**Kick-off: three-finger tactile gripper**

Our customer makes small robot arms and supplies them to builders of assembly and laboratory machines. Those builders want one hand that holds odd-shaped parts and feels them, so that a cell needn't change grippers. We will make about 200 a year. It is a premium product, where function comes before price.

**Grip**
- Hold 5 kg in an enclosing grasp, also with the palm facing down.
- Close round a 45 mm bar and pinch a part 3 mm thick.
- Unloaded, swing from open to pinch within 1 s and curl fully within 3 s.
- An emergency stop cuts the supply. The hand must keep its grip, and a person must be able to open it with a simple tool.
- Take a 50 N knock on a fingertip.
- Run a million unloaded cycles.

**Senses**
- Feel a 0.2 N touch, and sideways pull, on fingers, thumb and palm.
- Send colour video of the grasp from two sides, 1080p at 30 frames a second.

**Fit**
- At most 950 g, 150 mm wide, and 190 mm from the arm's flange to the furthest fingertip.
- The arm has an ISO 9409-1-31.5-4-M5 flange: four M5 on a 31.5 mm circle, a 20 mm centring bore and a 5 mm pin. Its wrist is 50 mm in diameter and bends close to the flange, so plugs mustn't run along it.
- M8 plugs for EtherCAT, for USB, and for supply with RS-485.
- 24 V DC nominal, 19 to 48 V accepted, about 50 W.
- Dry indoor air up to 40 °C, with no washing down.

**Our side**

We are a small robot-tooling workshop. There is no money for large production moulds, and one fitter builds each hand at a bench with hand tools.

## Design

**What 5 kg asks of a finger**

Five kilograms weigh 49 N. Shared by three fingertips, that is 16.4 N each. At a full reach of 105 mm it asks 1.7 N m of a finger's base joint, and at 60 mm it asks 0.98 N m of the middle joint. I rate the joints at 2 and 1 N m.

With the palm down, two fingers carry everything. The wide finger stands nearer the hand's middle and takes about 30 N. On a 45 mm bar this acts 55 mm from the base hinge and 20 mm from the middle one, so 1.6 and 0.6 N m. The ratings cover it, as long as the pads' friction keeps the bar from sliding out past the fingertips.

The knock is harsher: 50 N at 105 mm is 5.2 N m at the base. That sizes the hinges, cranks and bearings.

**Two jointed fingers against a still thumb**

A third driven finger would add two gearmotors of 58 and 17 g before any frame or gears, and the pinch doesn't need it. The thumb is therefore fixed. It has a low lobe opposite the wide finger and a tall prong opposite the narrow one.

Each finger has two driven joints, 45 mm apart. The base turns through 70° and the middle through 80°. With the base fully forward, the narrow fingertip lies parallel to the prong's tip with a 2 mm gap, and a few degrees of the middle joint close the rest. A 45 mm bar rests on the palm and prong pads while the fingers reach over it.

**A drive that holds with the supply cut**

A geared motor on the hinge would need at least 174:1 to make 2 N m from 11.5 mN m, and a brake to hold the load. A ball screw is efficient but runs backward under load. I choose a plain 4 mm screw with 1 mm lead. Its lead angle is 5.4° and its friction angle is 7.9° at a friction of 0.12 in a 60° thread, so it locks itself.

The nut pushes or pulls twin rods on a crank. Trunnions on the nut cross the screw's axis and a T-slot takes the rods' side force, so the screw is only pushed and pulled.

- **Base:** 11.5 mN m × 5.3 × 38/22 at 85 % gives the screw 90 N mm, or 206 N of thrust after friction. The shortest lever is 13.6 mm, so the joint has 2.8 N m against the 2 it needs.
- **Middle:** 1.9 mN m × 35 × 27/23 at 76 % gives 59 N mm and 135 N. At the 7.5 mm lever of the open end this is 1.01 N m. That is 1 % over the rating on assumed friction, so the torque must be measured there before release.

In the worst direction the knock puts nearly 400 N on a thrust bearing that bears 590 N at rest. Each rod then carries about 200 N. Its eye has 2.2 × 1.52 mm of steel beside the hole, so it sees about 60 MPa, and 304 yields at about 205 MPa.

**Motors folded beside their screws**

In line, a finger drive needs 31 mm of motor, 17.6 mm of stroke and 7 mm of nut. That is 56 mm in a 45 mm link. The base drive would need 79 mm in a frame 50 mm deep. Spur pairs fold both motors back beside their screws, 12.5 mm away in the finger and 15 mm in the palm.

**Frames and hinges**

One milled 6061 palm frame holds both base screws, their guides and the seat of the knuckle bracket, so one part sets their alignment. The bracket, cranks, levers and thumb supports are 7075, because they take the knock on small sections.

Each finger is a drive housing between two side plates. Its outer plate carries the base crank. Hinges are 4 mm shafts in flanged plain bushes. The shafts are non-magnetic 303 stainless, since each carries the magnet of its joint encoder.

**Skin that feels sideways pull**

A pressure film would report only force into the pad. I put small magnets in silicone skins over Hall chips, which can also follow a sideways shift. Seven pads carry 37 magnets. Each magnet has 0.5 mm of free gap to close, and a lip on the skin locates it under its board.

Moulded half-round grooves, 0.8 mm wide and 0.4 mm deep, rib the faces that enclose a part. They run between the rows of magnets, so the skin stays 0.8 mm thick over each magnet. On the fingers and the prong they lie along the hinges, against a slide past the fingertips. On the palm and the lobe they lie crosswise, against a slide endwise. The two faces that pinch stay plain, since a thin part needs their whole area. One mould makes all three fingertip skins, so the sloped ends on the wide finger are plain too.

The cameras sit in pods beside the palm, toed in by 10°.

**Boards, leads and the arm**

Control and power boards stack on a tray between the frame's feet, and the motor board stands behind the frame. Thermal pads lead heat from the power and motor boards into the frame. One sensor lead and one motor lead pass behind each base hinge, with slack, and are bonded into slots in the finger's back shell.

The three sockets sit in a hump on the back cover, at right angles to the arm. A separate adapter is bolted to the robot first. The hand drops onto its two dowels, and four M3 screws go in from the arm's side, 33 mm from the axis and so outside the 25 mm radius of the wrist.

**Making 200 a year**

The covers come in 13 shapes, and 13 injection moulds won't pay at this volume. They are nylon powder prints in PA12, with walls of 1 to 2 mm and partings that let them slide over the frames. Load-bearing blocks and stepped plates are milled. Sheet plates and rods are laser-cut, with close holes reamed. Screws and shafts are turned, and the brass gears hobbed. The silicone pads are pressed in five small moulds.

Gearmotors, thrust bearings, bushes, magnets, cameras, sockets and fasteners are bought.

**Assembly and service**

The fitter builds the palm frame with its bracket and drives, then each finger on its own, and hinges both on. Encoder boards and shells follow, then the thumb, pods, board tray, motor board and back cover. The skins go on near the end.

A worn skin peels off and bares the screws of its board, except at the prong's tip, where the board is bonded. A finger's motor, plate and pinion are changed as one spare. To reach the tray, the back cover and motor board come off first.

**Check against the brief**

- **5 kg, also palm down:** to be tested. The joint torque is enough only while pad friction stops the part from sliding forward, so smooth parts are the weak spot. On a plain fingertip skin, a film of oil or dust would have up to 7 mm to go to the edge, and the grooves cut that to 2 mm. On the plain sloped end it is still up to 6 mm. Before release, the ribbed skins must be tried on smooth parts with 5 kg and the palm down.
- **45 mm bar:** met in geometry, with the base about 10° and the middle about 44° forward of the drawn pose, inside limits of 56° and 48°.
- **3 mm pinch:** met, down to 2 mm with parallel faces.
- **Speed:** the swing is 19.6 mm of nut travel at 24 mm/s, or 0.8 s of the 1 s allowed. The middle joint's 5.4 mm from fully open takes 0.8 s too. The curl is 17.6 mm at 6.5 mm/s, or 2.7 s of 3 s. The swing is met without load. The curl has a tenth in hand at the motor's unloaded speed, which friction may take, so it is to be tested. The slow curl is the price of a 12 mm motor.
- **Grip without supply:** to be tested. The thread angles hold it at a friction of 0.12, but if grease and vibration bring friction below about 0.08, the screw can creep. The screws therefore run in a plain grease without PTFE, graphite or other solid lubricants, which is meant to keep friction above 0.1. At 0.1 the friction angle is 6.6°, still over the lead angle of 5.4°. Friction above about 0.12 would leave the middle joint short of its 1 N m at the open end. Before release, the friction must be measured on greased screws against both limits, and the hand must hold 5 kg on a shaking arm with the supply cut.
- **Opening by hand:** met for the 45 mm bar. A screwdriver through the back cover turns each base screw, which swings the fingers back 24° and leaves over 60 mm to the prong's tip. The middle joints have no such access, so a part gripped with the base already fully back stays held. A way to turn the finger screws must be added.
- **50 N knock:** thrust bearings and rods have margin, but the whole hand is to be tested. There is no overload clutch.
- **A million cycles, 0.2 N touch and sideways pull:** to be tested.
- **Video:** to be tested. Each bought camera gives 1080p at 30 frames a second, but both streams share one USB 2.0 socket.
- **Mass:** met, 836 g of 950 g.
- **Width:** met, 134 mm of 150 mm, over the camera barrels.
- **Length:** met, 61 mm from flange to hinge plus 105 mm of finger, or 166 mm of 190 mm.
- **Flange and plugs:** met, with a 19.98 mm spigot, a 5 mm pin hole and four M5 holes on the 31.5 mm circle. The three M8 sockets face backward, 22 mm above the flange.
- **19 to 48 V:** to be tested on the boards.
- **50 W:** the motors take 3.4 A at 12 V, or 41 W, at rated load. At the bridges' limit of 1.25 times that current they take 51 W before the boards and cameras, so the control board must cap the motors' joint current. The total is to be tested.
- **40 °C air:** to be tested, with the boards at full load.
- **Dry indoor use:** met. The joint gaps are open and the drives run in grease without seals, so dust and water stay excluded uses.
- **Cost:** not costed.
- **Bench build:** to be tried by one fitter with hand tools, above all pressing the crank pins into their rods.

design.py (build123d, millimetres) builds the pieces and their assembly, and ends with product, the parts list, where each made piece names the folder of its shop programs. Its other words: bodies: what moves as one, the first standing still; joins: how the copies of a body hold; joints: a tree, each at 0 in the pose drawn; loops: pins that close a linkage; couples: gears, screws, belts and cables; cables: drawn only; order: each copy with the way it comes from, and how far; show: about six seconds of the product at work; stands: false if it is held, hung or bolted down; mounted: what a wall, door or bench holds; part_of: the larger machine; carries: the load of its use; yearly: how many are made in a year; spec: the ratings, loads, sizes and flows of such a product; drives: what moves each axis; tools: tool points with their payload. Part 1 of 3:

FILE: design.py
"""Three-finger tactile end effector: two jointed fingers, a fixed thumb, four lead-screw drives."""

import math
from bisect import bisect
from functools import cache

from build123d import *


# Places are given as (x, front, up): x along the hinges, front toward the thumb, up along the link.
# A side of -1 is the wide finger, +1 the narrow one.
WIDE, NARROW = -1, 1
SIDES = (WIDE, NARROW)

# Axes
HINGE_HEIGHT = 70
PALM_LEAN, LINK_LEAN, TIP_LEAN = 28, 32, 26
LINK = 45
BASE_RANGE, MIDDLE_RANGE = (-14, 56), (-32, 48)  # 70 and 80 degrees in all
PALM = Pos(0, 0, HINGE_HEIGHT) * Rot(PALM_LEAN, 0, 0)
FIRST = Pos(0, 0, HINGE_HEIGHT) * Rot(LINK_LEAN, 0, 0)
TIP = FIRST * Pos(0, 0, LINK) * Rot(TIP_LEAN - LINK_LEAN, 0, 0)
FRONTWARD = Rot(90, 0, 0)

# Screws: pitch, clearance hole, countersunk head
PITCH = {1.6: 0.35, 2: 0.4, 2.5: 0.45, 3: 0.5, 5: 0.8}
CLEAR = {1.6: 1.8, 2: 2.2, 2.5: 2.7, 3: 3.4, 5: 5.5}
SUNK_HEAD, CAP_RECESS = 2.25, {2.5: 4.9, 3: 6.4, 5: 9.5}
LEAD_IN = 0.3
DOWEL, DOWEL_TIGHT, DOWEL_SLIP = (3, 10), 2.98, 3.02  # ISO 2338 m6
DOWEL_FLOAT = 0.6  # a slot that only clocks its piece is so much longer than wide

# Palm skin
HALF_WIDTH = 40
BACK, WRIST, HEEL_RADIUS = -22.5, -55, 4.5
PALM_WALL = 2
THUMB_SEAM, BACK_SEAM, FINGER_SEAM, SEAM = 41, -13, -6.6, 0.2  # partings that let the shells go over the frames
EAR_INSIDE, PALM_TOP, SHOULDER_RADIUS = 37, 52.3, 2.2
COVER_RIM = -7  # the back cover ends in a flat land behind the knuckles
PLAN_ROWS = [  # height, half width, waist; lobe's left and right corner, valley's left and right corner (x, front); prong's left, right and front
    (0, 30, 26, -25, 31, -12, 35, -3, 38, 8, 42, 17, 28, 49),
    (2, 35, 26, -29, 32, -12, 38, -3, 42, 8, 46, 15, 32, 57),
    (5, 38.5, 26, -32, 34, -12, 42, -3, 45, 8, 49, 13, 34, 65),
    (8, 39.8, 26, -33, 39, -11, 45, -3, 48, 9, 51, 12.5, 34.5, 71),
    (10, 40, 27, -32, 50, -10, 52, -3, 49, 9, 52, 12, 34.5, 74),
    (11.2, 40, 27, -31, 60, -9, 60, -3, 50, 9, 52, 12, 34.5, 75.5),
    (13, 40, 28, -31.5, 66, -7.5, 66, -3, 51, 9, 52, 12, 34.5, 78),
    (16, 40, 29, -32.5, 69.5, -6, 69.5, -3, 52, 9, 53, 11.5, 34.5, 82),
    (20, 40, 31, -33.5, 71.5, -4.5, 71.5, -3, 53, 9, 53, 11.5, 34, 86),
    (26, 40, 34, -34, 72.5, -4, 72.5, -3, 53, 9, 53, 11.5, 34, 90.5),
    (34, 40, 38, -34, 72.5, -4, 72.5, -3, 53, 9, 53, 12, 33.5, 94.5),
    (44, 40, 40, -34, 72.5, -4, 72.5, -3, 53, 9, 53, 12.5, 32.5, 96),
    (84, 40, 40, -34, 72.5, -4, 72.5, -3, 53, 9, 53, 12.5, 32.5, 96),
]
PLAN_BLENDS = (14, 6, 4.5, 5, 5, 7, 7, 16)
EAR_LINE = [(-27, 70), (-16, 78, 12), (-2.5, 80.8, 8), (7, 74.5, 12), (19.5, PALM_TOP, 5)]

# Touch pads: middle of the underside (x, front, height), and slope toward the thumb's tip
PAD_GAP, PAD_HIGH = 0.15, 4.2
PAD_GROOVE, PAD_GROOVES, PALM_GROOVES = 0.8, (-7, -4.2, -1.4, 1.4, 4.2, 7), range(-26, 27, 4)  # half-round, between the rows of magnets
PALM_PAD, PALM_SLOPE, PALM_PAD_SIZE = (0, 40.7, 39), 44, (27, 66)
LOBE_PAD, LOBE_SLOPE = (-19, 61.8, 25.3), 9
PRONG_PAD, PRONG_SLOPE, PRONG_PAD_SIZE = (22.5, 69.3, 35.8), -25, (18.6, 29)
PRONG_TIP, PRONG_TIP_SIZE, PRONG_TIP_HIGH = (22.5, 88.8, 42.9), (13.6, 11), 4.9
PAD_SIZE, PAD_PITCH = (18.6, 26), 19.7
PAD_FRONT = {WIDE: 21, NARROW: 22.6}
PAD_UP = {WIDE: 27.8, NARROW: 20.5}
PAD_MIDDLE = {WIDE: -14.5, NARROW: 22.5}
WEDGE_FOOT, WEDGE_FACE, WEDGE_RISE = (15.4, 13.7, 23.6), (13.4, 13.9, 25.6), 1.7

# Camera pods
POD_OUT = 50.3
POD_WALL, POD_GRIP, BRIDGE_POST, BRIDGE_AT = 1.6, 2.2, 3.9, (24.5, -30)
POD_FOOT = [(-1, -11.5, 3), (29.8, -5.6, 2), (THUMB_SEAM + 0.5, -16.9, 1.5), (THUMB_SEAM + 0.5, -44.5, 4), (1.5, -45.5, 3)]
POD_FACE = [(3, -11.2, 3), (31.5, -5.5, 2), (THUMB_SEAM + 0.3, -15.1, 1.5), (THUMB_SEAM - 0.5, -44, 4), (3.2, -44.5, 3)]
CAMERA_AT, CAMERA_LEAN, CAMERA_TOE = (59, 37.4, -8.7), 44, 10
BARREL_D, BARREL_LONG, LENS_D = 13, 10.5, 8.4

# Finger skins
FINGER_OUT, CHEEK_OUT = 36.5, 40
FINGER_IN = {WIDE: 7.5, NARROW: 8.5}
FINGER_WALL, FINGER_BACK, RUNNING_GAP = 1.4, -15.5, 0.5  # wall, back and least play of a moving shell
FRONT_LINE = [(19.6, -12), (13.4, 19, 24), (21.5, 37.5, 8.5), (12, 50)]
BACK_LINE = [(-10.5, 52), (FINGER_BACK, 40, 20), (FINGER_BACK, -12)]
FRONT_RADIUS, BACK_RADIUS = 2.4, 9
CHEEK_LINE = [(-20, 2), (13.6, 22, 20), (24, 38), (24, 60), (-20, 60)]
HEM_HEIGHT, NOTCH_HEIGHT = 67.4, 94.2
NOTCH_WIDE, TAB_WIDE, EAR_RADIUS = 14.6, 13, 6.3
SHELL_RIBS, RIB_PLAY = (7.5, 12, 22, 31), 0.4  # prop a front shell's inner wall on the inner plate when it is pushed
RELIEF_RIB = (28.1, -7.4, 12)  # the motor's and the sensors' leads are bonded into its slots
RELIEF_SLOTS = [(30.2, -11.8, 1.7), (33.3, -9.4, 1.9)]
CAP_D, CAP_THICK, CAP_STEM = 11.8, 1.6, 6
HOOD_ROWS = {  # up, left, right, back, corner
    WIDE: [(-6, -36.5, 7.5, -12, 11), (8, -36.5, 7.5, -11.8, 11), (19, -35.6, 6.6, -8.8, 12), (31, -35.2, 6.2, -3, 12),
           (41, -34.6, 5.6, 2, 11), (48, -33.4, 4.4, 6.8, 9), (51.6, -32, 3, 11, 7), (53.6, -29.5, 0.5, 16.5, 4)],
    NARROW: [(-6, 8.5, 36.5, -12, 10), (8, 9.3, 35.7, -11.5, 10), (16, 10.5, 34.5, -8.5, 10), (25, 11.5, 33.5, -2.5, 10), (33.5, 12.2, 32.8, 3.8, 9.5),
             (40, 13.2, 31.8, 10, 8), (43, 14.2, 30.8, 14.5, 6), (44.6, 15.8, 29.2, 18.5, 3.5)],
}
HOOD_HEM = {WIDE: [(30, 16.4), (19, 11.8, 10)], NARROW: [(30, 9.4), (18.4, 9.4, 1), (15.3, 13, 1.5)]}
HOOD_ARCH = [(10.6, 9.6, 8), (4.5, 7.4, 3), (-5, 6.4, 3), (-16, 14.8)]  # clears the full range
HOOD_SKIRT = [(9.5, 9.6), (9.6, 6.6, 6), (5, -1.6, 1), (0, -1.6), (0, 9.6)]
LINK_TOP = [(30, 41.6), (0, LINK - 0.4), (-6, LINK + 1.2), (-30, LINK + 1.2)]

# Hinges: 4 mm shafts in flanged plain bushes
PLATE_IN, PLATE, SHEET_PLATE = 29, 3, 3.04
MIDDLE = {WIDE: -14.5, NARROW: 21.5}
SPAN = {side: 2 * (PLATE_IN - side * MIDDLE[side]) for side in SIDES}
HINGE_BORE, HINGE_SEAT, BUSH_LONG, BUSH_FLANGE, BUSH_PRESS = 4, 5.5, 3, (9, 0.75), 0.03  # a 50 N knock on a fingertip puts 45 of their 250 MPa on them
SHAFT_D, SHAFT_HEAD, SHAFT_WAIST, END_PLAY = 3.97, (5.3, 1.4), (3.2, 3), 0.1
PLATE_END, LUG_RADIUS, HUB_RADIUS, HUB_D = 5.5, 4.5, 3.3, 6
PLATE_LINE = [(-5.5, -5.5, 5.5), (5.5, -5.5, 5.5), (5.5, 7, 4), (8.5, 13, 3), (8.5, 42, 2), (5.5, 44, 2), (5.5, LINK + 5.5, 5.5), (-5.5, LINK + 5.5, 5.5)]
SENSE_MAGNET, MAGNET_SEAT = (3, 1), 3.1  # the magnet is magnetised across its diameter

# Drives: gearmotor, spur pair, 4 x 1 lead screw, guided nut, twin rods, crank
# The rods hang on trunnions that cross the screw's axis and a T-slot takes their side force, so the screw is only pushed and pulled.
SCREW_D, LEAD, JOURNAL_D, JOURNAL_FLAT, STUD, RELEASE_SLOT = 4, 1, 2.97, 1.1, (2, 3.5), (1.2, 1)
TAKE_UP, STUD_RUN_OUT = 0.5, 0.9  # the flat and the stud's thread run on, so that the lock nut can close up thrust bearings that are under height
THRUST, THRUST_WASHER, THRUST_SEAT, WEB, WEB_SEAT = (3, 8, 3.5), 1, 8.1, 3, 4.5  # F3-8M, one on each side of the web
NUT_WIDE, NUT_ENDS, NUT_TOP, NUT_HEEL, TRUNNION = 6, (-3, 4), 3, 1.6, 2.97
NUT_RELIEF = (4.2, 1.2)  # a counterbore that passes over the run-out of the screw's thread
GUIDE_HALF, GUIDE_RISE, GUIDE_LEDGE, GUIDE_LIP, GUIDE_FLOOR, GUIDE_PLAY, GUIDE_RELIEF = 4.7, 1, 2.7, 3.7, 5.2, 0.05, (11.4, 3.7)
ROD_THICK, ROD_EYE, ROD_WAIST, ROD_GAP, ROD_HOLES = 1.52, 2.6, 3, 0.05, (3, 2.48)
CRANK_PIN, CRANK_HOLE, CRANK_EYE = (2.5, 10), 2.53, 2.6  # the pin is pressed into both rods, as in a chain's link
MODULE, GEAR_FACE, GEAR_GAP, BACKLASH, GEAR_BORE, MOTOR_SHAFT, MOTOR_PILOT = 0.5, 3, 0.3, 0.05, 3.02, 3, 4.1
WHEEL_HUB = (5, GEAR_GAP)
FINGER_DRIVE = dict(pinion=23, wheel=27, hub=(4.5, 1.2), plate=1.9, thread=23.7, motor=(12, 11, 20), face_screws=9, rod=16, crank=14, crank_angle=78)
BASE_DRIVE = dict(pinion=22, wheel=38, hub=(8, 3), plate=3.04, thread=28, motor=(16, 12.5, 40), face_screws=11, rod=23, crank=16, crank_angle=174)
SCREW_FRONT, HOUSING_FOOT, HOUSING_END, HOUSING_BACK, HOUSING_FRONT, HOUSING_HALF = 6, 10.2, 40.3, -0.2, 12.4, SPAN[NARROW] / 2
BASE_X, BASE_UP, FRAME_FACE, POCKET_ROOF = 27, -21, 39, -22
FINGER_PLATE_SCREWS, HOUSING_SCREWS, HOUSING_SINK = (5, 10.3), [(3.4, 12.6), (4.8, 35)], 0.6
LEVER_SEAT, LEVER_FOOT, LEVER_SCREWS, LEVER_RECESS, LEVER_WINDOW = 16.7, (13.5, 28.5), (20, 25), 6.5, ((6.5, 11), 5)
LEVER_HEEL, LEVER_NOTCH, LEVER_SET_ANGLE = 174, (7.9, 4.7), -66
GUARD_WALL, GUARD_LID, GUARD_SCREW_UP, GUARD_LUG, GUARD_BRIDGE = 1.2, (48.7, 49.7), -46.3, 1.5, (-33.2, -30.4, 2.5)
GUARD_LINE = [(19, -11.6), (15.4, -17.5, 6), (15.4, -25, 6), (20.2, -43.7, 6), (35.5, -43.7)]

# Palm chassis
FRAME_HALF, FRAME_BACK, FRAME_BOTTOM, FRAME_DECK, FRAME_TOP, FRAME_WALL = 37.7, -11, -27.5, -20, -13.5, 30
LEG_IN, LEG_FRONT, LEG_RADIUS, FOOT_IN, FOOT_TOP, FOOT = 35.5, 29, 4.9, 25.5, -47, WRIST + PALM_WALL + 0.3
KNUCKLE_HALF, KNUCKLE_FRONT, KNUCKLE_BAND, KNUCKLE_PITCH, KNUCKLE_SCREW_UP, KEY_WAY, BAND_CHAMFER = 19.9, 6.5, -10, 16, -14.5, -17, 1
TRAY_TOP, TRAY_BACK, TRAY_EAR, TRAY_SCREW_X, TRAY_PLAY = -48.5, -19, (35, 2.5), 32.5, 0.2
TRAY_MIDDLE = (TRAY_TOP + FOOT) / 2
ADAPTER_HALF, ADAPTER_LONG, ADAPTER_PLATE, ADAPTER_SCREWS, ADAPTER_DOWEL = 33, (BACK_SEAM + SEAM, LEG_FRONT), 3.5, (29, 16), 9
FLANGE_FRONT, FLANGE_BOSS, FLANGE_GRIP, SPIGOT_CHAMFER = 9, (43, 4.5), 2.8, 0.5
FLANGE_CIRCLE, FLANGE_SPIGOT, FLANGE_PIN = 31.5, (19.98, 2.5), 5  # the tool's side of ISO 9409-1-31.5-4-M5
SOCKET_PITCH, SOCKET_UP, SOCKET_THREAD, SOCKET_FLATS, SOCKET_LONG, SOCKET_NUT = 14, -38.5, (10, 0.75), 12, 8.5, 2.5
HUMP, HUMP_FACE, RELEASE_HOLE = (45, 18.4), -33.5, 4  # in the back cover
SHELL_SCREWS, CAMERA_WAY = [(8, -24), (27, -24)], ((20, -40.5), 6.5)
BASE_PLATE_SCREWS, BASE_PLATE_LINE = [(x, -23.3) for x in (-18.5, 18.5)], [(35.3, FRAME_TOP, 3), (35.3, -49, 6), (18.7, -49, 6), (18.7, -31.5, 3)]
ROOT_X, ROOT_LUG, ROOT_SCREWS, ROOT_DOWELS, ROOT_SCREW_UP, ROOT_GRIP = (-8.2, 14), -13.5, (-3.6, 3.6), (-10, 10), -21.5, 7
PRONG_SCREWS, PRONG_DOWEL_SPOTS, PRONG_WIDE = [(36.3, 22), (43.3, 24.6)], [(38.7, 29.8), (45.5, 18.6)], 17
CARRIER, CARRIER_SCREWS, CARRIER_SINK = 3.42, (-4.5, 9), 0.6

# Boards and the insides of the pads
THIN_BOARD, BOARD = 0.8, 1.2
STACK_HALF, STACK_FRONT, CONTROL_BACK, POWER_BACK = 17.5, 37, -19.8, -9
STACK_HOLES = [(x, front) for x in (-14.5, 14.5) for front in (-4.5, 26)]
LOW_SPACER, HIGH_SPACER = 3, 7
CONTROL_UP = TRAY_TOP + LOW_SPACER
POWER_UP = CONTROL_UP + BOARD + HIGH_SPACER
MOTOR_BOARD, MOTOR_BOARD_UP, MOTOR_BOARD_HOLES, MOTOR_SPACER = (56, 18), -31.8, (7.6, 6.5), 4
GAP_PAD, GAP_PAD_SQUEEZE = 4.5, 0.5  # thermal pads lead the motor and power boards' heat into the palm frame
MOTOR_PAD, POWER_PAD, POWER_PAD_AT = (10, 4.5), (6, 8), (12.3, 33)
ENCODER_IN, ENCODER_HALF, ENCODER_END, ENCODER_SCREW = 34, 6.6, 4.6, (3.2, 20.5)
LIP, LIP_HIGH, PLINTH_BACK, PART_ROOM = 0.5, 0.6, 0.7, 1
TAXEL_MAGNET, TAXEL_GAP = (2, 0.5), 0.5  # 40 mT at the chip and 83 of its 120 mT with the gap closed; 16 N on a 55 mm bar closes it by 0.2
PAD_BOARD, TIP_TONGUE, PALM_BOARD, TIP_BOARD = (15.6, 23), (11.6, 22), (23, 62), (10.6, 8)
PAD_TAXELS, PAD_PROCESSOR = [(x, y) for x in (-4.3, 4.3) for y in (-5.6, 5.6)] + [(0, 0)], (0, -4.5)
WEDGE_TAXEL, TIP_TAXEL = (0, 18.2), (-1, 0)
PALM_TAXELS = [(x, y) for x in (-5.6, 5.6) for y in (-24, -8, 8, 24)]
PAD_SCREWS, PALM_SCREWS, PALM_PLUG = [(0, -9.2), (0, 9.2)], [(0, -27), (0, 27)], (0, 16.5)
PAD_PLATE, PLUG_WINDOW, PLUG_HOLE, WIRE_HOLE, FINGER_PLUG, THUMB_PLUG = 4, (8, 5.2), 8.2, 4.6, (0, 17.6), (1.5, 0)
WIRE_SLEEVE = (3.2, 4.8, 6, 0.4)  # bore, outside, length, depth under the pad

# Plugs: along the edge of their board
PLUG_RISE, PLUG_HIGH = 1.5, 4.3
FRONT_PLUGS = dict(palm=-12.85, lobe=-4.95, supply=3.95, prong=12.85)
SIDE_PLUGS = dict(finger=-13.6, bus=2.9, motor=10.3, camera=18.7)
POWER_PLUG, POWER_NOTCH, USB_PLUG = 5.6, (11.3, 0), -6
MOTOR_PLUGS = dict(finger=14.5, base=23.5, feed=3.2)
ENCODER_PLUGS = dict(palm=21, pads=36.7)

# Screw heads that show: (front, up) on the fingers' sides, up on their fronts
CHEEK_SCREWS, CHEEK_SINK = [(-1, 9.6), (-1, 30)], (0, 1.2)
FRONT_SCREWS = (39.5, 16.5)
HOOD_SCREWS = {WIDE: (18.4, 36.6), NARROW: (12.2, 29.5)}
PRONG_NOSE, PRONG_NOSE_PITCH, PRONG_NOSE_LEAN, LOBE_SCREW, LOBE_DEEP = (82.3, 28.4), 13, 127, 4.4, 4.6
HEAD_HOLE, SHELL_GRIP = 3.7, 1.4
HOOD_HEAD_HOLE, HOOD_SCREW_BACK = 3.5, 2.7  # DIN 974-1 for M1.6; behind the pads' underside

# Screws that go in from the back or from below
BACK_SCREW, COVER_SCREWS = 25.5, [(x, TRAY_MIDDLE) for x in (-21, 21)] + [(x, -14) for x in (-8, 8)]
POD_SCREW_OUT, POD_SCREWS = 4.6, [(4, -19), (4, -37), (35.8, -42.4)]


def at(x, front, up):
    return Vector(x, -front, up)


def seat(point, out):
    """The place of a screw's head or a hole's mouth, its z pointing out of the work."""
    return Plane(point, z_dir=out).location


def sloped(middle, slope):
    return Pos(at(*middle)) * Rot(slope, 0, 0)


def outline(points, place=lambda u, v: Vector(u, v)):
    """A closed wire through (u, v) or (u, v, corner radius)."""
    spots, edges, ends = [place(*p[:2]) for p in points], [], []
    for k, corner in enumerate(spots):
        radius = points[k][2] if len(points[k]) > 2 else 0
        a, b = (spots[k - 1] - corner).normalized(), (spots[(k + 1) % len(spots)] - corner).normalized()
        half = math.acos(max(-1, min(1, a.dot(b)))) / 2
        back = radius / math.tan(half)
        ends.append((corner + a * back, corner + (a + b).normalized() * (radius / math.sin(half) - radius) if radius else None, corner + b * back))
    for (start, middle, end), following in zip(ends, ends[1:] + ends[:1]):
        if middle is not None:
            edges.append(Edge.make_three_point_arc(start, middle, end))
        if (following[0] - end).length > 1e-6:
            edges.append(Edge.make_line(end, following[0]))
    return Wire(edges)


def inset(points, by):
    """The same outline, drawn that much further in."""
    turn = math.copysign(1, sum(p[0] * q[1] - q[0] * p[1] for p, q in zip(points, points[1:] + points[:1])))
    moved = []
    for before, p, after in zip(points[-1:] + points[:-1], points, points[1:] + points[:1]):
        a, b = Vector(p[0] - before[0], p[1] - before[1]).normalized(), Vector(after[0] - p[0], after[1] - p[1]).normalized()
        shift = Vector(-a.Y - b.Y, a.X + b.X) * (turn * by / (1 + a.dot(b)))
        radius = max(p[2] - math.copysign(1, a.cross(b).Z) * turn * by, 0.3) if len(p) > 2 and p[2] else 0
        moved.append((p[0] + shift.X, p[1] + shift.Y, radius))
    return moved


def rectangle(u0, u1, v0, v1, radius=0):
    return [(u0, v0, radius), (u1, v0, radius), (u1, v1, radius), (u0, v1, radius)]


def mirrored(half):
    return half + [(-u, v, radius) for u, v, radius in reversed(half)]


def centred(size, radius=0, about=(0, 0)):
    return rectangle(about[0] - size[0] / 2, about[0] + size[0] / 2, about[1] - size[1] / 2, about[1] + size[1] / 2, radius)


def hexagon(flats):
    return [polar(flats / math.sqrt(3), 60 * k) for k in range(6)]


def across(points, x0, x1, mode=Mode.ADD, frame=Location()):
    """Extrudes a (front, up) outline along the hinges."""
    face = Face(outline(points, lambda front, up: at(min(x0, x1), front, up))).moved(frame)
    return extrude(face, abs(x1 - x0), dir=(1, 0, 0), mode=mode)


def upright(points, z0, z1, mode=Mode.ADD, frame=Location()):
    """Extrudes an (x, y) outline along the frame's z."""
    face = Face(outline(points, lambda x, y: Vector(x, y, min(z0, z1)))).moved(frame)
    return extrude(face, abs(z1 - z0), dir=Plane(frame).z_dir, mode=mode)


def block(x0, x1, front0, front1, up0, up1, mode=Mode.ADD, radius=0):
    return upright(rectangle(min(x0, x1), max(x0, x1), -front1, -front0, radius), up0, up1, mode)


def rod(place, d, start, end, mode=Mode.ADD):
    """A cylinder from one depth under a seat to another."""
    with Locations(place * Pos(0, 0, -(start + end) / 2)):
        Cylinder(d / 2, abs(end - start), mode=mode)


def bore(place, d, start, end):
    rod(place, d, start, end, Mode.SUBTRACT)


def countersink(place, d, start=0):
    with Locations(place * Pos(0, 0, -start - d / 4)):
        Cone(0, d / 2, d / 2, mode=Mode.SUBTRACT)


def tapped(place, size, start, end):
    """A blind thread, with the drill's run-out under it."""
    bore(place, size, start, end)
    bore(place, round((size - PITCH[size]) * 20) / 20, end, end + 1.6 * PITCH[size])


def sunk(place, size, depth, under=0):
    """A countersunk hole, whose screw's head may lie under the face."""
    bore(place, CLEAR[size], 0, depth)
    countersink(lifted(place, under), SUNK_HEAD * size + 2 * under)


def lead_in(place, d, start=0):
    with Locations(place * Pos(0, 0, -start - LEAD_IN / 2)):
        Cone(d / 2, d / 2 + LEAD_IN, LEAD_IN, mode=Mode.SUBTRACT)


def reamed(place, d, start, end):
    """A close hole with its lead-in, and the drill's run-out under it."""
    bore(place, d, start, end)
    bore(place, round(d - 0.1, 1), end, end + 0.6)
    lead_in(place, d, start)


def slotted(place, d, start, end):
    """A dowel's slot with its lead-in; it lies along the hinges."""
    mouth = Plane(place.position, x_dir=(1, 0, 0), z_dir=Plane(place).z_dir)
    with BuildSketch(mouth.offset(-start)) as slot:
        SlotCenterToCenter(DOWEL_FLOAT, d)
    extrude(slot.sketch, start - end, mode=Mode.SUBTRACT)
    with BuildSketch(mouth.offset(-start)) as rim:
        SlotCenterToCenter(DOWEL_FLOAT, d + 2 * LEAD_IN)
    extrude(rim.sketch, -LEAD_IN, taper=45, mode=Mode.SUBTRACT)


def lifted(place, by=SHELL_GRIP):
    return place * Pos(0, 0, by)


def flipped(place):
    return place * Rot(180, 0, 0)


def eased(rows, key):
    """The row at key, on curves that pass through the given rows and never overshoot them."""
    k = min(max(bisect([r[0] for r in rows], key) - 1, 0), len(rows) - 2)
    rate = lambda j, i: (rows[j + 1][i] - rows[j][i]) / (rows[j + 1][0] - rows[j][0])

    def slope(j, i):
        p, q = rate(max(j - 1, 0), i), rate(min(j, len(rows) - 2), i)
        return 2 * p * q / (p + q) if p * q > 0 else 0

    step = rows[k + 1][0] - rows[k][0]
    t = (key - rows[k][0]) / step
    return [(1 + 2 * t) * (1 - t) ** 2 * rows[k][i] + t * (1 - t) ** 2 * step * slope(k, i) + t * t * (3 - 2 * t) * rows[k + 1][i] + t * t * (t - 1) * step * slope(k + 1, i)
            for i in range(1, len(rows[0]))]


def blended(points, blends, z):
    """A level section whose corners blend over the given lengths, before and after."""
    spots, edges, ends = [Vector(p[0], -p[1], z) for p in points], [], []
    for k, (corner, lengths) in enumerate(zip(spots, blends)):
        ways = spots[k - 1] - corner, spots[(k + 1) % len(spots)] - corner
        ends.append([corner + way.normalized() * (length ** -6 + (0.48 * way.length) ** -6) ** (-1 / 6) for way, length in zip(ways, lengths)])
    for corner, (start, end), following in zip(spots, ends, ends[1:] + ends[:1]):
        edges += [Edge.make_bezier(start, corner, end), Edge.make_line(end, following[0])]
    return Wire(edges)


# ---------------------------------------------------------------- skin of the palm and thumb

def rear_line(z, wall):
    """How far to the front the wrist face, the heel or the back lies at a height."""
    lean, radius = math.radians(PALM_LEAN), HEEL_RADIUS - wall
    heel = (PALM * Pos(at(0, BACK + HEEL_RADIUS, WRIST + HEEL_RADIUS))).position
    rise = z - heel.Z
    if rise > radius * math.sin(lean):
        return -heel.Y + rise * math.tan(lean) - radius / math.cos(lean)
    if rise < -radius * math.cos(lean):
        return -heel.Y - rise / math.tan(lean) - radius / math.sin(lean)
    return -heel.Y - math.sqrt(radius ** 2 - rise ** 2)


def palm_section(z, wall):
    half, waist, *lobe, prong_left, prong_right, prong = eased(PLAN_ROWS, z - wall)
    rear = rear_line(z, wall) + 4 * max(0, 1 - (z - wall) / 5) ** 2
    plan = [(-half, rear - wall), (-half, waist), *zip(lobe[::2], lobe[1::2]), (prong_left, prong), (prong_right, prong), (half, waist + 8), (half, rear - wall)]
    plan = inset(plan, wall) if wall else plan
    heel = 5.5 + 4 * min(max((z - 24) / 12, 0), 1) - wall
    blends = [(heel, 11 - wall), *((b - wall / 2, b - wall / 2) for b in PLAN_BLENDS), (11 - wall, heel)]
    return blended([(plan[0][0], rear), *plan[1:-1], (plan[-1][0], rear)], blends, z)


def meeting(middle, slope, other, other_slope):
    """Where the seats of two pads meet, as (front, height)."""
    m, n = (-math.tan(math.radians(s)) for s in (slope, other_slope))
    p, q = (c[2] - PAD_GAP / math.cos(math.radians(s)) - k * c[1] for c, s, k in ((middle, slope, m), (other, other_slope, n)))
    return (q - p) / (m - n), (m * q - n * p) / (m - n)


@cache
def crown(wall):
    """All that lies under the ears' edges and the seats of the pads."""
    brow = meeting(PALM_PAD, PALM_SLOPE, (0, 0, PALM_TOP + PAD_GAP), 0)
    nose = meeting(LOBE_PAD, LOBE_SLOPE, (0, 0, 18), 0)
    ridge = [*EAR_LINE, (*brow, 6), (*meeting(PALM_PAD, PALM_SLOPE, LOBE_PAD, LOBE_SLOPE), 1), nose, (nose[0], -9), (-60, -9), (-60, EAR_LINE[0][1])]
    knee = meeting(PRONG_PAD, PRONG_SLOPE, PRONG_TIP, 0)
    prong = [meeting(PRONG_PAD, PRONG_SLOPE, (0, 0, 15), 0), knee, (100, knee[1]), (100, -5), (25, -5)]
    with BuildPart() as under:
        across(inset(ridge, wall) if wall else ridge, -HALF_WIDTH - 0.3, HALF_WIDTH + 0.3)
        if not wall:
            fillet([e for e in under.edges() if e.bounding_box().size.X < 0.01 and e.center().Z > 17 and e.center().Y < 27], SHOULDER_RADIUS)
        across(inset(prong, wall) if wall else prong, 3, HALF_WIDTH + 1)
    return under.part


@cache
def palm_body(wall=0):
    levels = [wall + k * (0.8 + 0.018 * k) for k in range(50)]
    with BuildPart() as body:
        add(Solid.make_loft([palm_section(z, wall) for z in levels]))
        add(crown(wall), mode=Mode.INTERSECT)
    return body.part


# ---------------------------------------------------------------- skin of the fingers

def level(z0, z1):
    """A slab between two heights, in the first segment's frame."""
    return Solid.make_box(200, 200, z1 - z0, Plane((-100, -100, z0))).moved(FIRST.inverse())


@cache
def link_round(side, out, wall):
    profile = FRONT_LINE + BACK_LINE
    outer, inner = side * (out - wall), FINGER_IN[side] + side * wall
    with BuildPart() as body:
        across(inset(profile, wall) if wall else profile, outer, inner)
        rim = lambda sign, *xs: [e for e in body.edges() if all(min(abs(v.X - x) for x in xs) < 0.01 and sign * v.Y > 8.5
            for v in e.vertices()) and e.bounding_box().size.X < 0.01]
        fillet(rim(-1, inner), FRONT_RADIUS - wall)
        fillet(rim(-1, outer), FRONT_RADIUS + 0.7 * (out - FINGER_OUT) - wall)
        fillet(rim(1, inner, outer), BACK_RADIUS - wall)
    return body.part


@cache
def link_body(side, wall=0):
    with BuildPart() as cheek:
        across(inset(CHEEK_LINE, wall) if wall else CHEEK_LINE, -50, 50)
    with BuildPart() as body:
        add(link_round(side, CHEEK_OUT, wall) & cheek.part)
        add(link_round(side, FINGER_OUT, wall).cut(cheek.part))
    return body.part


@cache
def hood_body(side, wall=0):
    rows, front = HOOD_ROWS[side], PAD_FRONT[side] + 6
    first, last, sections = rows[0][0] - wall, rows[-1][0] - wall, []
    for k in range(22):
        up = first + (last - first) * (1 - (1 - k / 22) ** 1.6) / (1 - (1 / 22) ** 1.6)
        left, right, back, corner = eased(rows, min(up + wall * (k / 21) ** 2, rows[-1][0]))
        corner = max(corner - wall, 1.5)
        plan = [(left + wall, front + wall), (left + wall, back + wall, corner), (right - wall, back + wall, corner), (right - wall, front + wall)]
        sections.append(outline(plan, lambda x, y: at(x, y, up)))
    return Solid.make_loft(sections)


def camera_place(side):
    return Pos(at(side * CAMERA_AT[0], *CAMERA_AT[1:])) * Rot(CAMERA_LEAN, -side * CAMERA_TOE, 0)


def pod_body(side, wall=0):
    sections = [(inset(POD_FOOT, wall) if wall else POD_FOOT, HALF_WIDTH - wall), (inset(POD_FACE, wall) if wall else POD_FACE, POD_OUT - wall)]
    with BuildPart() as body:
        loft([Face(outline(points, lambda front, up: at(side * x, front, up))) for points, x in sections], ruled=True)
        if not wall:
            fillet(body.faces().sort_by(Axis.X)[-1 if side > 0 else 0].edges(), 1.3)
    return body.part


# ---------------------------------------------------------------- places that pieces share

def placed(frame, front, up):
    """A point of a frame's side view, in the side view of what carries the frame."""
    point = (frame * Pos(at(0, front, up))).position
    return -point.Y, point.Z


def polar(radius, angle):
    return radius * math.sin(math.radians(angle)), radius * math.cos(math.radians(angle))


def drive_place(side, base):
    """The lead screw's axis on its motor plate: z runs along the screw, -y toward the crank."""
    if base:
        return PALM * Plane(at(side * BASE_X, FRAME_FACE, BASE_UP), x_dir=(1, 0, 0), z_dir=(0, 1, 0)).location
    return FIRST * Pos(at(MIDDLE[side], SCREW_FRONT, HOUSING_FOOT))


def linkage(side, base):
    """The crank pin and the nut's trunnions as drawn, in the drive's own frame."""
    drive, frame = (BASE_DRIVE, PALM) if base else (FINGER_DRIVE, FIRST * Pos(0, 0, LINK))
    pin = (drive_place(side, base).inverse() * frame * Pos(at(0, *polar(drive["crank"], drive["crank_angle"])))).position
    return Vector(0, pin.Y, pin.Z), Vector(0, 0, pin.Z - math.sqrt(drive["rod"] ** 2 - pin.Y ** 2))


def centres(drive):
    return MODULE * (drive["pinion"] + drive["wheel"]) / 2


def web_faces(drive):
    """The web between the thrust bearings, along the screw; the outer bearing ends level with the motor plate."""
    return THRUST[2] - drive["plate"], THRUST[2] + WEB - drive["plate"]


def pad_places(side):
    """The fingertip pads in the tip's frame: z out of the pad, y toward the tip."""
    shifts = (-PAD_PITCH / 2, PAD_PITCH / 2) if side == WIDE else (0,)
    return [Pos(at(PAD_MIDDLE[side] + shift, PAD_FRONT[side], PAD_UP[side])) * Rot(90, 0, 0) for shift in shifts]


def plate_face(side, outer):
    """x of a side plate's inner face, and the way that leads out through the plate."""
    way = side if outer else -side
    return MIDDLE[side] + way * SPAN[side] / 2, way


def housing_seats(side, outer):
    x, way = plate_face(side, outer)
    return [seat(at(x + way * ((PLATE if outer else SHEET_PLATE) - HOUSING_SINK), *spot), (way, 0, 0)) for spot in HOUSING_SCREWS]


def edge_seats(side, outer, way):
    """Where the front (way 1) or back (-1) shell is screwed to a side plate's edge."""
    x, out = plate_face(side, outer)
    ups = (BACK_SCREW,) if way < 0 else FRONT_SCREWS[:1 + outer] if side == WIDE else ()
    return [seat(at(x + out * PLATE / 2, PLATE_LINE[3][0] if way > 0 else -PLATE_END, up), at(0, way, 0)) for up in ups]


def cheek_seats(side):
    return [seat(at(side * (out - sink), *spot), (side, 0, 0)) for spot, out, sink in zip(CHEEK_SCREWS, (FINGER_OUT, CHEEK_OUT), CHEEK_SINK)]


def pad_plate_half(side):
    return (PAD_PITCH / 2 if side == WIDE else 0) + PAD_BOARD[0] / 2 + 0.2


def hood_seats(side):
    front = PAD_FRONT[side] - HOOD_SCREW_BACK
    return [seat(at(PAD_MIDDLE[side] + way * pad_plate_half(side), front, up), (way, 0, 0)) for way in SIDES for up in HOOD_SCREWS[side]]


def lever_seats(side):
    return [seat(at(MIDDLE[side], PAD_FRONT[side] - 0.3, up), at(0, 1, 0)) for up in LEVER_SCREWS]


def on_board(place, spots):
    return [place * Pos(x, y, LIP_HIGH + THIN_BOARD) for x, y in spots]


def face_seats(drive, place=Location()):
    return [place * seat((way * drive["face_screws"] / 2, centres(drive), -drive["plate"]), (0, 0, -1)) for way in SIDES]


def pod_seats(side):
    """Two from the back and one from below; x points away from the palm."""
    outs = at(0, -1, 0), at(0, -1, 0), at(0, 0, -1)
    return [Plane(at(side * (HALF_WIDTH + POD_SCREW_OUT), *spot), x_dir=(side, 0, 0), z_dir=out).location for spot, out in zip(POD_SCREWS, outs)]


def set_seat(base):
    """A hinge's set screw, with its point in the shaft's waist."""
    out = polar(1, -90 if base else LEVER_SET_ANGLE)
    return seat(at(0, *out) * (SHAFT_WAIST[0] / 2 + 3), at(0, *out))


def bridge_place(side):
    """The camera's bridge board, on two posts inside the pod's face."""
    return Plane(at(side * (POD_OUT - POD_WALL - BRIDGE_POST), *BRIDGE_AT), x_dir=(0, 1, 0), z_dir=(-side, 0, 0)).location


PALM_PLACE = sloped(PALM_PAD, PALM_SLOPE) * Rot(0, 0, 90)
LOBE_PLACE = sloped(LOBE_PAD, LOBE_SLOPE) * Rot(0, 0, 90)
PRONG_PLACE = sloped(PRONG_PAD, PRONG_SLOPE)
PRONG_TIP_PLACE = sloped(PRONG_TIP, 0)
FINGER_PLATE_SEATS = [seat((way * FINGER_PLATE_SCREWS[0], SCREW_FRONT - FINGER_PLATE_SCREWS[1], -FINGER_DRIVE["plate"]), (0, 0, -1)) for way in SIDES]
BASE_PLATE_FRONT = FRAME_FACE + BASE_DRIVE["plate"]
BASE_PLATE_SEATS = [seat(at(x, BASE_PLATE_FRONT, up), at(0, 1, 0)) for x, up in BASE_PLATE_SCREWS]
KNUCKLE_SEATS = [seat(at(k * KNUCKLE_PITCH, KNUCKLE_FRONT - 3, KNUCKLE_SCREW_UP), at(0, 1, 0)) for k in (-1, 0, 1)]
SHELL_SEATS = {side: [seat(at(side * HALF_WIDTH, *spot), (side, 0, 0)) for spot in SHELL_SCREWS] for side in SIDES}
ROOT_SEATS = [seat(at(x, BASE_PLATE_FRONT + ROOT_GRIP, ROOT_SCREW_UP), at(0, 1, 0)) for x in ROOT_SCREWS]
PRONG_SEATS = [seat(at(ROOT_X[1] + 5, *spot), (1, 0, 0)) for spot in PRONG_SCREWS]
CARRIER_SEATS = [PALM_PLACE * Pos(0, -x, LIP_HIGH - CARRIER_SINK) for x in CARRIER_SCREWS]
NOSE_SEATS = [seat(at(PRONG_PAD[0] + way * PRONG_NOSE_PITCH / 2, *PRONG_NOSE), at(0, *polar(1, PRONG_NOSE_LEAN))) for way in SIDES]
LOBE_SEAT = LOBE_PLACE * seat((-LOBE_SCREW, -2, -LOBE_DEEP), (0, 0, -1))
COVER_SEATS = [seat(at(x, TRAY_BACK if up < TRAY_TOP else FRAME_BACK, up), at(0, -1, 0)) for x, up in COVER_SCREWS]
SOCKET_SEATS = [Plane(at(k * SOCKET_PITCH, HUMP_FACE, SOCKET_UP), x_dir=(1, 0, 0), z_dir=at(0, -1, 0)).location for k in (-1, 0, 1)]
GUARD_SEATS = [seat(at(side * BASE_X, BASE_PLATE_FRONT + GUARD_LUG, GUARD_SCREW_UP), at(0, 1, 0)) for side in SIDES]
TRAY_SEATS = [seat(at(side * TRAY_SCREW_X, FRAME_BACK - TRAY_EAR[1], TRAY_MIDDLE), at(0, -1, 0)) for side in SIDES]
ADAPTER_SEATS = [seat(at(side * ADAPTER_SCREWS[0], FLANGE_FRONT + way * ADAPTER_SCREWS[1], FOOT - ADAPTER_PLATE), (0, 0, -1)) for side in SIDES for way in SIDES]
FLANGE_PLACE = Pos(at(0, FLANGE_FRONT, FOOT - ADAPTER_PLATE - FLANGE_BOSS[1]))
FLANGE_SEATS = [FLANGE_PLACE * Rot(0, 0, 45 + 90 * k) * Pos(FLANGE_CIRCLE / 2, 0, FLANGE_GRIP) for k in range(4)]
# Dowels: each on the face of the piece that it is pressed into
KNUCKLE_DOWEL = seat(at(4, FRAME_BACK, -17.3), at(0, -1, 0))
THUMB_DOWELS = [seat(at(x, FRAME_FACE, ROOT_SCREW_UP), at(0, 1, 0)) for x in ROOT_DOWELS]
PRONG_DOWELS = [seat(at(ROOT_X[1], *spot), (1, 0, 0)) for spot in PRONG_DOWEL_SPOTS]
ADAPTER_DOWELS = [Pos(at(side * ADAPTER_SCREWS[0], ADAPTER_DOWEL, FOOT)) for side in SIDES]
DOWEL_DEEP = dict(knuckle=DOWEL[1], thumb=3.5, prong=5, adapter=ADAPTER_PLATE)
THUMB_DOWEL_END = DOWEL[1] - DOWEL_DEEP["thumb"] + 0.5
STACK_SEATS = [Pos(at(x, front, POWER_UP + BOARD)) for x, front in STACK_HOLES]
MOTOR_BOARD_PLACE = Plane(at(0, FRAME_BACK - MOTOR_SPACER, MOTOR_BOARD_UP), x_dir=(-1, 0, 0), z_dir=(0, 1, 0)).location
MOTOR_BOARD_SEATS = [MOTOR_BOARD_PLACE * Pos(way * MOTOR_BOARD_HOLES[0], MOTOR_BOARD_HOLES[1], BOARD) for way in SIDES]
MOTOR_PAD_SEAT = Plane(at(0, FRAME_BACK, FRAME_BOTTOM + MOTOR_PAD[1] / 2), x_dir=(-1, 0, 0), z_dir=at(0, -1, 0)).location
POWER_PAD_SEAT = flipped(Pos(at(*POWER_PAD_AT, POWER_UP + BOARD + GAP_PAD - GAP_PAD_SQUEEZE)))
PINION_SET_SEAT = seat((0, -JOURNAL_FLAT - 3, GEAR_FACE + BASE_DRIVE["hub"][1] / 2), (0, -1, 0))
BRIDGE_SCREWS = [(0, -8), (0, 8)]


# ---------------------------------------------------------------- printed shells

def cap_hole(side, up):
    bore(seat(at(side * HALF_WIDTH, 0, up), (side, 0, 0)), CAP_STEM + 0.2, -1, 3.2)


def boss(body, place, d, start=0, end=14):
    """A post from a seat out to the middle of a shell's wall."""
    add(body & Solid.make_cylinder(d / 2, end - start, Plane(place * Pos(0, 0, start))))


def recess(place, grip=SHELL_GRIP, size=1.6, head=HEAD_HOLE):
    bore(place, CLEAR[size] + 0.1, -grip - 0.1, 0.5)
    bore(place, head, -grip, -25)


@cache
def palm_skin():
    """The hollow palm and thumb in the wrist's frame, open at the knuckles, the pads and the wrist."""
    with BuildPart() as skin:
        add(palm_body())
        add(palm_body(PALM_WALL), mode=Mode.SUBTRACT)
        across([placed(PALM, BACK, 12), placed(PALM, BACK, COVER_RIM), (20.5, 49), (20.5, 90)], -EAR_INSIDE, EAR_INSIDE, Mode.SUBTRACT)
        upright(centred((PALM_BOARD[0] + 0.6, PALM_BOARD[1] + 1), 1), -4.5, 1, Mode.SUBTRACT, PALM_PLACE)
        upright(rectangle(-PAD_BOARD[0] / 2, 16, -PAD_BOARD[1] / 2, PAD_BOARD[1] / 2, 1), -3.5, 6, Mode.SUBTRACT, LOBE_PLACE)
        upright(rectangle(-PRONG_WIDE / 2 - 0.4, PRONG_WIDE / 2 + 0.4, -PRONG_PAD_SIZE[1] / 2 + 0.4, 24, 1), -3.5, 6, Mode.SUBTRACT, PRONG_PLACE)
        upright(rectangle(-TIP_BOARD[0] / 2, TIP_BOARD[0] / 2, -TIP_BOARD[1] / 2, 9, 0.5), -3.5, 1, Mode.SUBTRACT, PRONG_TIP_PLACE)
        upright(rectangle(-ADAPTER_HALF - 0.3, ADAPTER_HALF + 0.3, -ADAPTER_LONG[1] - 0.3, -BACK_SEAM + 0.1), WRIST - 1, WRIST + PALM_WALL + 1, Mode.SUBTRACT, PALM)
    return skin.part.moved(PALM.inverse())


def palm_slice(front0, front1):
    return palm_skin() & Solid.make_box(100, front1 - front0, 120, Plane(at(-50, front1, -70)))


def frame_line():
    """The palm frame's legs, seen from the front."""
    return mirrored([(FRAME_HALF, FRAME_DECK, 0), (FRAME_HALF, FOOT, LEG_RADIUS)])


def make_palm_shell():
    with BuildPart() as shell:
        add(palm_slice(BACK_SEAM, THUMB_SEAM))
        upright(inset(frame_line(), -0.2), BACK_SEAM - 1, LEG_FRONT + 0.3, Mode.SUBTRACT, FRONTWARD)
        for side in SIDES:
            ear = seat(at(side * HALF_WIDTH, 0, 0), (side, 0, 0))
            rod(ear, CAP_D - 1, 0.5, HALF_WIDTH - EAR_INSIDE)
            cap_hole(side, 0)
            for place in SHELL_SEATS[side]:
                rod(place, 7, 1, HALF_WIDTH - FRAME_HALF - 0.05)
                bore(place, CLEAR[2] + 0.1, -1, 4)
            for place in pod_seats(side):
                upright(rectangle(-POD_SCREW_OUT - 0.5, 2.8, -2.8, 2.8), -10, -POD_GRIP, frame=place)
                bore(place, 1.7, 0, 9.4)
            bore(seat(at(side * HALF_WIDTH, *CAMERA_WAY[0]), (side, 0, 0)), CAMERA_WAY[1], -1, 3)
    return shell.part


def make_thumb_shell():
    solid = palm_body(PALM_WALL / 2).moved(PALM.inverse())
    with BuildPart() as shell:
        add(palm_slice(THUMB_SEAM + SEAM, 120))
        for place in (*NOSE_SEATS, LOBE_SEAT):
            boss(solid, PALM.inverse() * place, 6)
        for place in (*NOSE_SEATS, LOBE_SEAT):
            recess(PALM.inverse() * place)
    return shell.part


def make_back_cover():
    """Its hump carries the sockets, which face to the back, at right angles to the arm; hexagon pockets hold their nuts."""
    solid, hump = palm_body(PALM_WALL / 2).moved(PALM.inverse()), centred(HUMP, 4, (0, SOCKET_UP))
    with BuildPart() as cover:
        upright(hump, HUMP_FACE, BACK + PALM_WALL / 2, frame=FRONTWARD)
        fillet(cover.faces().sort_by(Axis.Y)[-1].edges(), 1.4)
        add(palm_slice(-40, BACK_SEAM - SEAM))
        upright(inset(hump, PALM_WALL), HUMP_FACE + PALM_WALL + SOCKET_NUT, BACK + PALM_WALL + 0.5, Mode.SUBTRACT, FRONTWARD)
        for place in SOCKET_SEATS:
            bore(place, SOCKET_THREAD[0] + 0.3, 0, PALM_WALL)
            upright(hexagon(SOCKET_FLATS + 0.3), -PALM_WALL, -PALM_WALL - SOCKET_NUT, Mode.SUBTRACT, place)
        for place in COVER_SEATS:
            boss(solid, place, 7)
        for place in COVER_SEATS:
            recess(place, size=2, head=4.4)
        for side in SIDES:
            bore(seat(at(side * BASE_X, BACK, BASE_UP), at(0, -1, 0)), RELEASE_HOLE, -1, 3)
    return cover.part


def make_gear_guard():
    """A lid and a fence for each base gear pair; the thumb shell and the palm carrier close the other two sides."""
    (top, *_, end), (low, high, thick) = GUARD_LINE, GUARD_BRIDGE
    lid = [*GUARD_LINE, (37.4, -34, 8), (37.4, top[1], 2)]
    with BuildPart() as guard:
        block(-BASE_X, BASE_X, BASE_PLATE_FRONT, BASE_PLATE_FRONT + thick, low, high)
        for side, place in zip(SIDES, GUARD_SEATS):
            turn = lambda points: [(side * x, *rest) for x, *rest in points]
            upright(turn(lid), BASE_PLATE_FRONT, GUARD_LID[1], frame=FRONTWARD)
            upright(turn(inset([(top[0] + 3, top[1] + 5), *GUARD_LINE[1:-1], (45, end[1]), (45, 0)], GUARD_WALL)), BASE_PLATE_FRONT, GUARD_LID[0], Mode.SUBTRACT, FRONTWARD)
            upright(rectangle(side * BASE_X - 3.5, side * BASE_X + 3.5, GUARD_SCREW_UP - 2.6, end[1] + 1, 0.5), BASE_PLATE_FRONT, BASE_PLATE_FRONT + GUARD_LUG, frame=FRONTWARD)
            bore(place, CLEAR[2] + 0.1, 0, GUARD_LUG)
    return guard.part


def make_pod(side):
    camera, reach = camera_place(side), CAMERA_AT[0] - POD_OUT + 3
    neck = lambda half, long: rectangle(*sorted((0, -side * long)), -half, half)
    with BuildPart() as pod:
        rod(camera, BARREL_D, 0, BARREL_LONG)
        fillet(pod.edges().filter_by(GeomType.CIRCLE), 0.9)
        upright(neck(BARREL_D / 2 - 0.4, reach), -BARREL_LONG + 0.6, -0.35, frame=camera)
        add(pod_body(side))
        add(pod_body(side, POD_WALL), mode=Mode.SUBTRACT)
        bore(camera, LENS_D + 0.1, -1, 7)
        upright(neck(2, reach + 3), -BARREL_LONG + 1.6, -5.5, Mode.SUBTRACT, camera)
        for x, y in BRIDGE_SCREWS:
            rod(bridge_place(side) * Pos(x, y, 0), 4.6, 0, BRIDGE_POST + 0.5)
            bore(bridge_place(side) * Pos(x, y, 0), 1.3, 0, BRIDGE_POST + 0.7)
        for place in pod_seats(side):
            boss(pod_body(side, POD_WALL / 2), place, 6.6)
            rod(place, 6.6, 0, POD_GRIP)
            bore(place, 2.4, -1, 3)
            bore(place, 4.6, -4, 0)
    return pod.part


def make_left_pod():
    return make_pod(WIDE)


def make_right_pod():
    return make_pod(NARROW)

@cache
def link_skin(side):
    inner = FINGER_IN[side]
    with BuildPart() as skin:
        add(link_body(side))
        add(link_body(side, FINGER_WALL), mode=Mode.SUBTRACT)
        add(level(0, HEM_HEIGHT), mode=Mode.SUBTRACT)
        across([(-2.4, -14), (-7.5, 2), (-30, 5), (-30, -14)], -50, 50, Mode.SUBTRACT)
        across([*LINK_TOP, (-30, 60), (30, 60)], -50, 50, Mode.SUBTRACT)
        rod(seat(at(side * CHEEK_OUT, 0, LINK), (side, 0, 0)), 2 * EAR_RADIUS, 0, CHEEK_OUT - FINGER_OUT - RUNNING_GAP)
        rod(seat(at(inner, 0, LINK), (-side, 0, 0)), 2 * EAR_RADIUS, 0, FINGER_WALL)
    return skin.part


def make_link_front(side):
    solid, hem = link_body(side, FINGER_WALL / 2), placed(FIRST.inverse(), 17.5, HEM_HEIGHT)[1]
    fronts = [place for outer in (True, False) for place in edge_seats(side, outer, 1)]
    with BuildPart() as shell:
        add(link_skin(side))
        block(-50, 50, -30, FINGER_SEAM, -20, 60, Mode.SUBTRACT)
        upright(centred((NOTCH_WIDE, 30), 2.2, (PAD_MIDDLE[side], NOTCH_HEIGHT + 15)), 26, 45, Mode.SUBTRACT, FIRST.inverse() * FRONTWARD)
        block(PAD_MIDDLE[side] - TAB_WIDE / 2, PAD_MIDDLE[side] + TAB_WIDE / 2, 13.7, 15.1, hem - 4.6, hem + 1)
        if side == WIDE:
            upright(rectangle(-14.3, -6.7, HEM_HEIGHT - 0.1, HEM_HEIGHT + 2.6), 10, 24, Mode.SUBTRACT, FIRST.inverse() * FRONTWARD)
        left, right = sorted((FINGER_IN[side], plate_face(side, False)[0] - side * (SHEET_PLATE + RIB_PLAY)))
        for up in SHELL_RIBS:
            add(solid & Solid.make_box(right - left, 26, FINGER_WALL, Plane(at(left, 22, up))))
        for place in fronts:
            boss(solid, place, 5.6)
        for place in fronts:
            recess(place)
        block(MIDDLE[side] - HOUSING_HALF - 0.3, MIDDLE[side] + HOUSING_HALF + 0.3, 0, HOUSING_FRONT + 0.5, 8, HOUSING_END, Mode.SUBTRACT)
        for place in cheek_seats(side):
            rod(place, 7, 0, 1)
            rod(place, 5.6, 0, abs(place.position.X) - ENCODER_IN - THIN_BOARD - 0.05)
            sunk(place, 2, 6)
            bore(place, SUNK_HEAD * 2, -2, 0)
        block(side * FINGER_OUT, side * (ENCODER_IN + THIN_BOARD + 3.2), -EAR_RADIUS, EAR_RADIUS, ENCODER_PLUGS["pads"], ENCODER_PLUGS["pads"] + 3.4, Mode.SUBTRACT)
        cap_hole(side, LINK)
    return shell.part


def make_link_back(side):
    solid, backs = link_body(side, FINGER_WALL / 2), edge_seats(side, True, -1) + edge_seats(side, False, -1)
    with BuildPart() as shell:
        add(link_skin(side))
        block(-50, 50, FINGER_SEAM - SEAM, 30, -20, 60, Mode.SUBTRACT)
        for place in backs:
            boss(solid, place, 5.4)
        for x, way in ((FINGER_IN[side], -side), (side * CHEEK_OUT, side)):
            block(x, x - way * (FINGER_WALL + 0.2), FINGER_SEAM - SEAM, 0, 0, LINK, Mode.SUBTRACT)
        inside, front, up = RELIEF_RIB
        add(solid & Solid.make_box(20, 20, FINGER_WALL, Plane(at(side * (inside + 10) - 10, front, up))))
        for x, deep, wide in RELIEF_SLOTS:
            block(side * (x - wide / 2), side * (x + wide / 2), deep - wide / 2, 0, up - 1, up + FINGER_WALL + 1, Mode.SUBTRACT, 0.7)
        for place in backs:
            recess(place)
    return shell.part


def make_hood(side):
    outer, solid = side * FINGER_OUT, hood_body(side, FINGER_WALL / 2)
    with BuildPart() as hood:
        add(hood_body(side))
        add(hood_body(side, FINGER_WALL), mode=Mode.SUBTRACT)
        across([*HOOD_HEM[side], *HOOD_ARCH, (-16, -9), (30, -9)], -50, 50, Mode.SUBTRACT)
        if side == WIDE:
            across(HOOD_SKIRT, outer + 0.02, -ENCODER_IN - THIN_BOARD - RUNNING_GAP)
        for place in hood_seats(side):
            boss(solid, place, 5.6, end=5)
        block(-50, 50, PAD_FRONT[side] - PAD_GAP, 40, -10, 70, Mode.SUBTRACT)
        for place in hood_seats(side):
            recess(place, 1, head=HOOD_HEAD_HOLE)
    return hood.part


def make_wide_front_shell():
    return make_link_front(WIDE)


def make_narrow_front_shell():
    return make_link_front(NARROW)


def make_wide_back_shell():
    return make_link_back(WIDE)


def make_narrow_back_shell():
    return make_link_back(NARROW)


def make_wide_hood():
    return make_hood(WIDE)


def make_narrow_hood():
    return make_hood(NARROW)


def make_hinge_cap():
    with BuildPart() as cap:
        rod(Location(), CAP_D, -CAP_THICK, 0)
        fillet(cap.edges().sort_by(Axis.Z)[-1], 0.7)
        rod(Location(), CAP_STEM, 0, 2.6)
        chamfer(cap.edges().sort_by(Axis.Z)[0], LEAD_IN)
    return cap.part


# ---------------------------------------------------------------- touch pads

def finger_board_line():
    (wide, long), (tongue, end) = PAD_BOARD, TIP_TONGUE
    return mirrored([(wide / 2, -long / 2, 1.5), (wide / 2, long / 2, 1), (tongue / 2, long / 2, 0.8), (tongue / 2, end, 1)])


def cushion(size, high=PAD_HIGH, corner=3, edge=1.5, taper=7, grooves=PAD_GROOVES):
    with BuildPart() as lump:
        extrude(Face(outline(centred(size, corner))), high, taper=taper)
        fillet(lump.faces().sort_by(Axis.Z)[-1].edges(), edge)
        for y in grooves:
            bore(seat((size[0] / 2, y, high), (1, 0, 0)), PAD_GROOVE, 0, size[0])
    return lump.part


def board_room(line, taxels, screws, rooms):
    """Hollows a skin: a lip that locates it under the board, room for its parts, and a pocket for each magnet."""
    top = LIP_HIGH + THIN_BOARD
    upright(inset(line, LIP), 0, LIP_HIGH, Mode.SUBTRACT)
    upright(line, LIP_HIGH, top, Mode.SUBTRACT)
    for room in rooms:
        upright(room, top, top + PART_ROOM, Mode.SUBTRACT)
    for spot in taxels:
        bore(Pos(*spot), TAXEL_MAGNET[0], -top, -top - PART_ROOM - TAXEL_GAP - TAXEL_MAGNET[1])
    for spot in screws:
        bore(Pos(*spot), 3.5, -top, -top - 1.45)


PAD_ROOMS = [centred((3.8, 15.2), 0.5, (x, 0)) for x, y in PAD_TAXELS if y > 0] + [centred((6, 8.6), 0.5, (0, PAD_PROCESSOR[1] / 2))]
FINGER_ROOMS, TIP_ROOMS = [*PAD_ROOMS, centred((8, 4), 0.5, WEDGE_TAXEL)], [centred((6.6, 4), 0.5)]
PALM_ROOMS = [centred((6.6, 4), 0.5, (x * 0.8, y)) for x, y in PALM_TAXELS] + [centred((8, 4.4), 0.5)]


def make_finger_pad():
    (foot, foot0, foot1), (face, face0, face1) = WEDGE_FOOT, WEDGE_FACE
    rise = lambda x, y: Vector(x, y, PAD_HIGH + WEDGE_RISE * (y - face0) / (face1 - face0))
    with BuildPart() as pad:
        add(cushion(PAD_SIZE))
        upright(rectangle(-foot / 2 + 0.5, foot / 2 - 0.5, PAD_SIZE[1] / 2 - 2, foot0 + 1), 0, 2.8)
        loft([Face(outline(rectangle(-foot / 2, foot / 2, foot0, foot1, 0.6))), Face(outline(rectangle(-face / 2, face / 2, face0, face1, 0.6), rise))], ruled=True)
        board_room(finger_board_line(), [*PAD_TAXELS, WEDGE_TAXEL], PAD_SCREWS, FINGER_ROOMS)
    return pad.part


def make_thumb_pad(size):
    with BuildPart() as pad:
        add(cushion(size))
        board_room(centred(PAD_BOARD, 1), PAD_TAXELS, PAD_SCREWS, PAD_ROOMS)
    return pad.part


def make_lobe_pad():
    return make_thumb_pad(PAD_SIZE)


def make_prong_pad():
    return make_thumb_pad(PRONG_PAD_SIZE)


def make_prong_tip_pad():
    with BuildPart() as pad:
        add(cushion(PRONG_TIP_SIZE, PRONG_TIP_HIGH, 1, 0.4, 0, ()))
        board_room(centred(TIP_BOARD, 1), [TIP_TAXEL], [], TIP_ROOMS)
    return pad.part


def make_palm_pad():
    with BuildPart() as pad:
        add(cushion(PALM_PAD_SIZE, corner=4.5, edge=2.2, grooves=PALM_GROOVES))
        board_room(centred(PALM_BOARD, 2.5), PALM_TAXELS, PALM_SCREWS, PALM_ROOMS)
    return pad.part


# ---------------------------------------------------------------- boards

def bare_board(line, thick, holes, d):
    with BuildPart() as board:
        upright(line, 0, thick)
        for spot in holes:
            bore(Pos(*spot), d, 0, -thick)
    return board.part
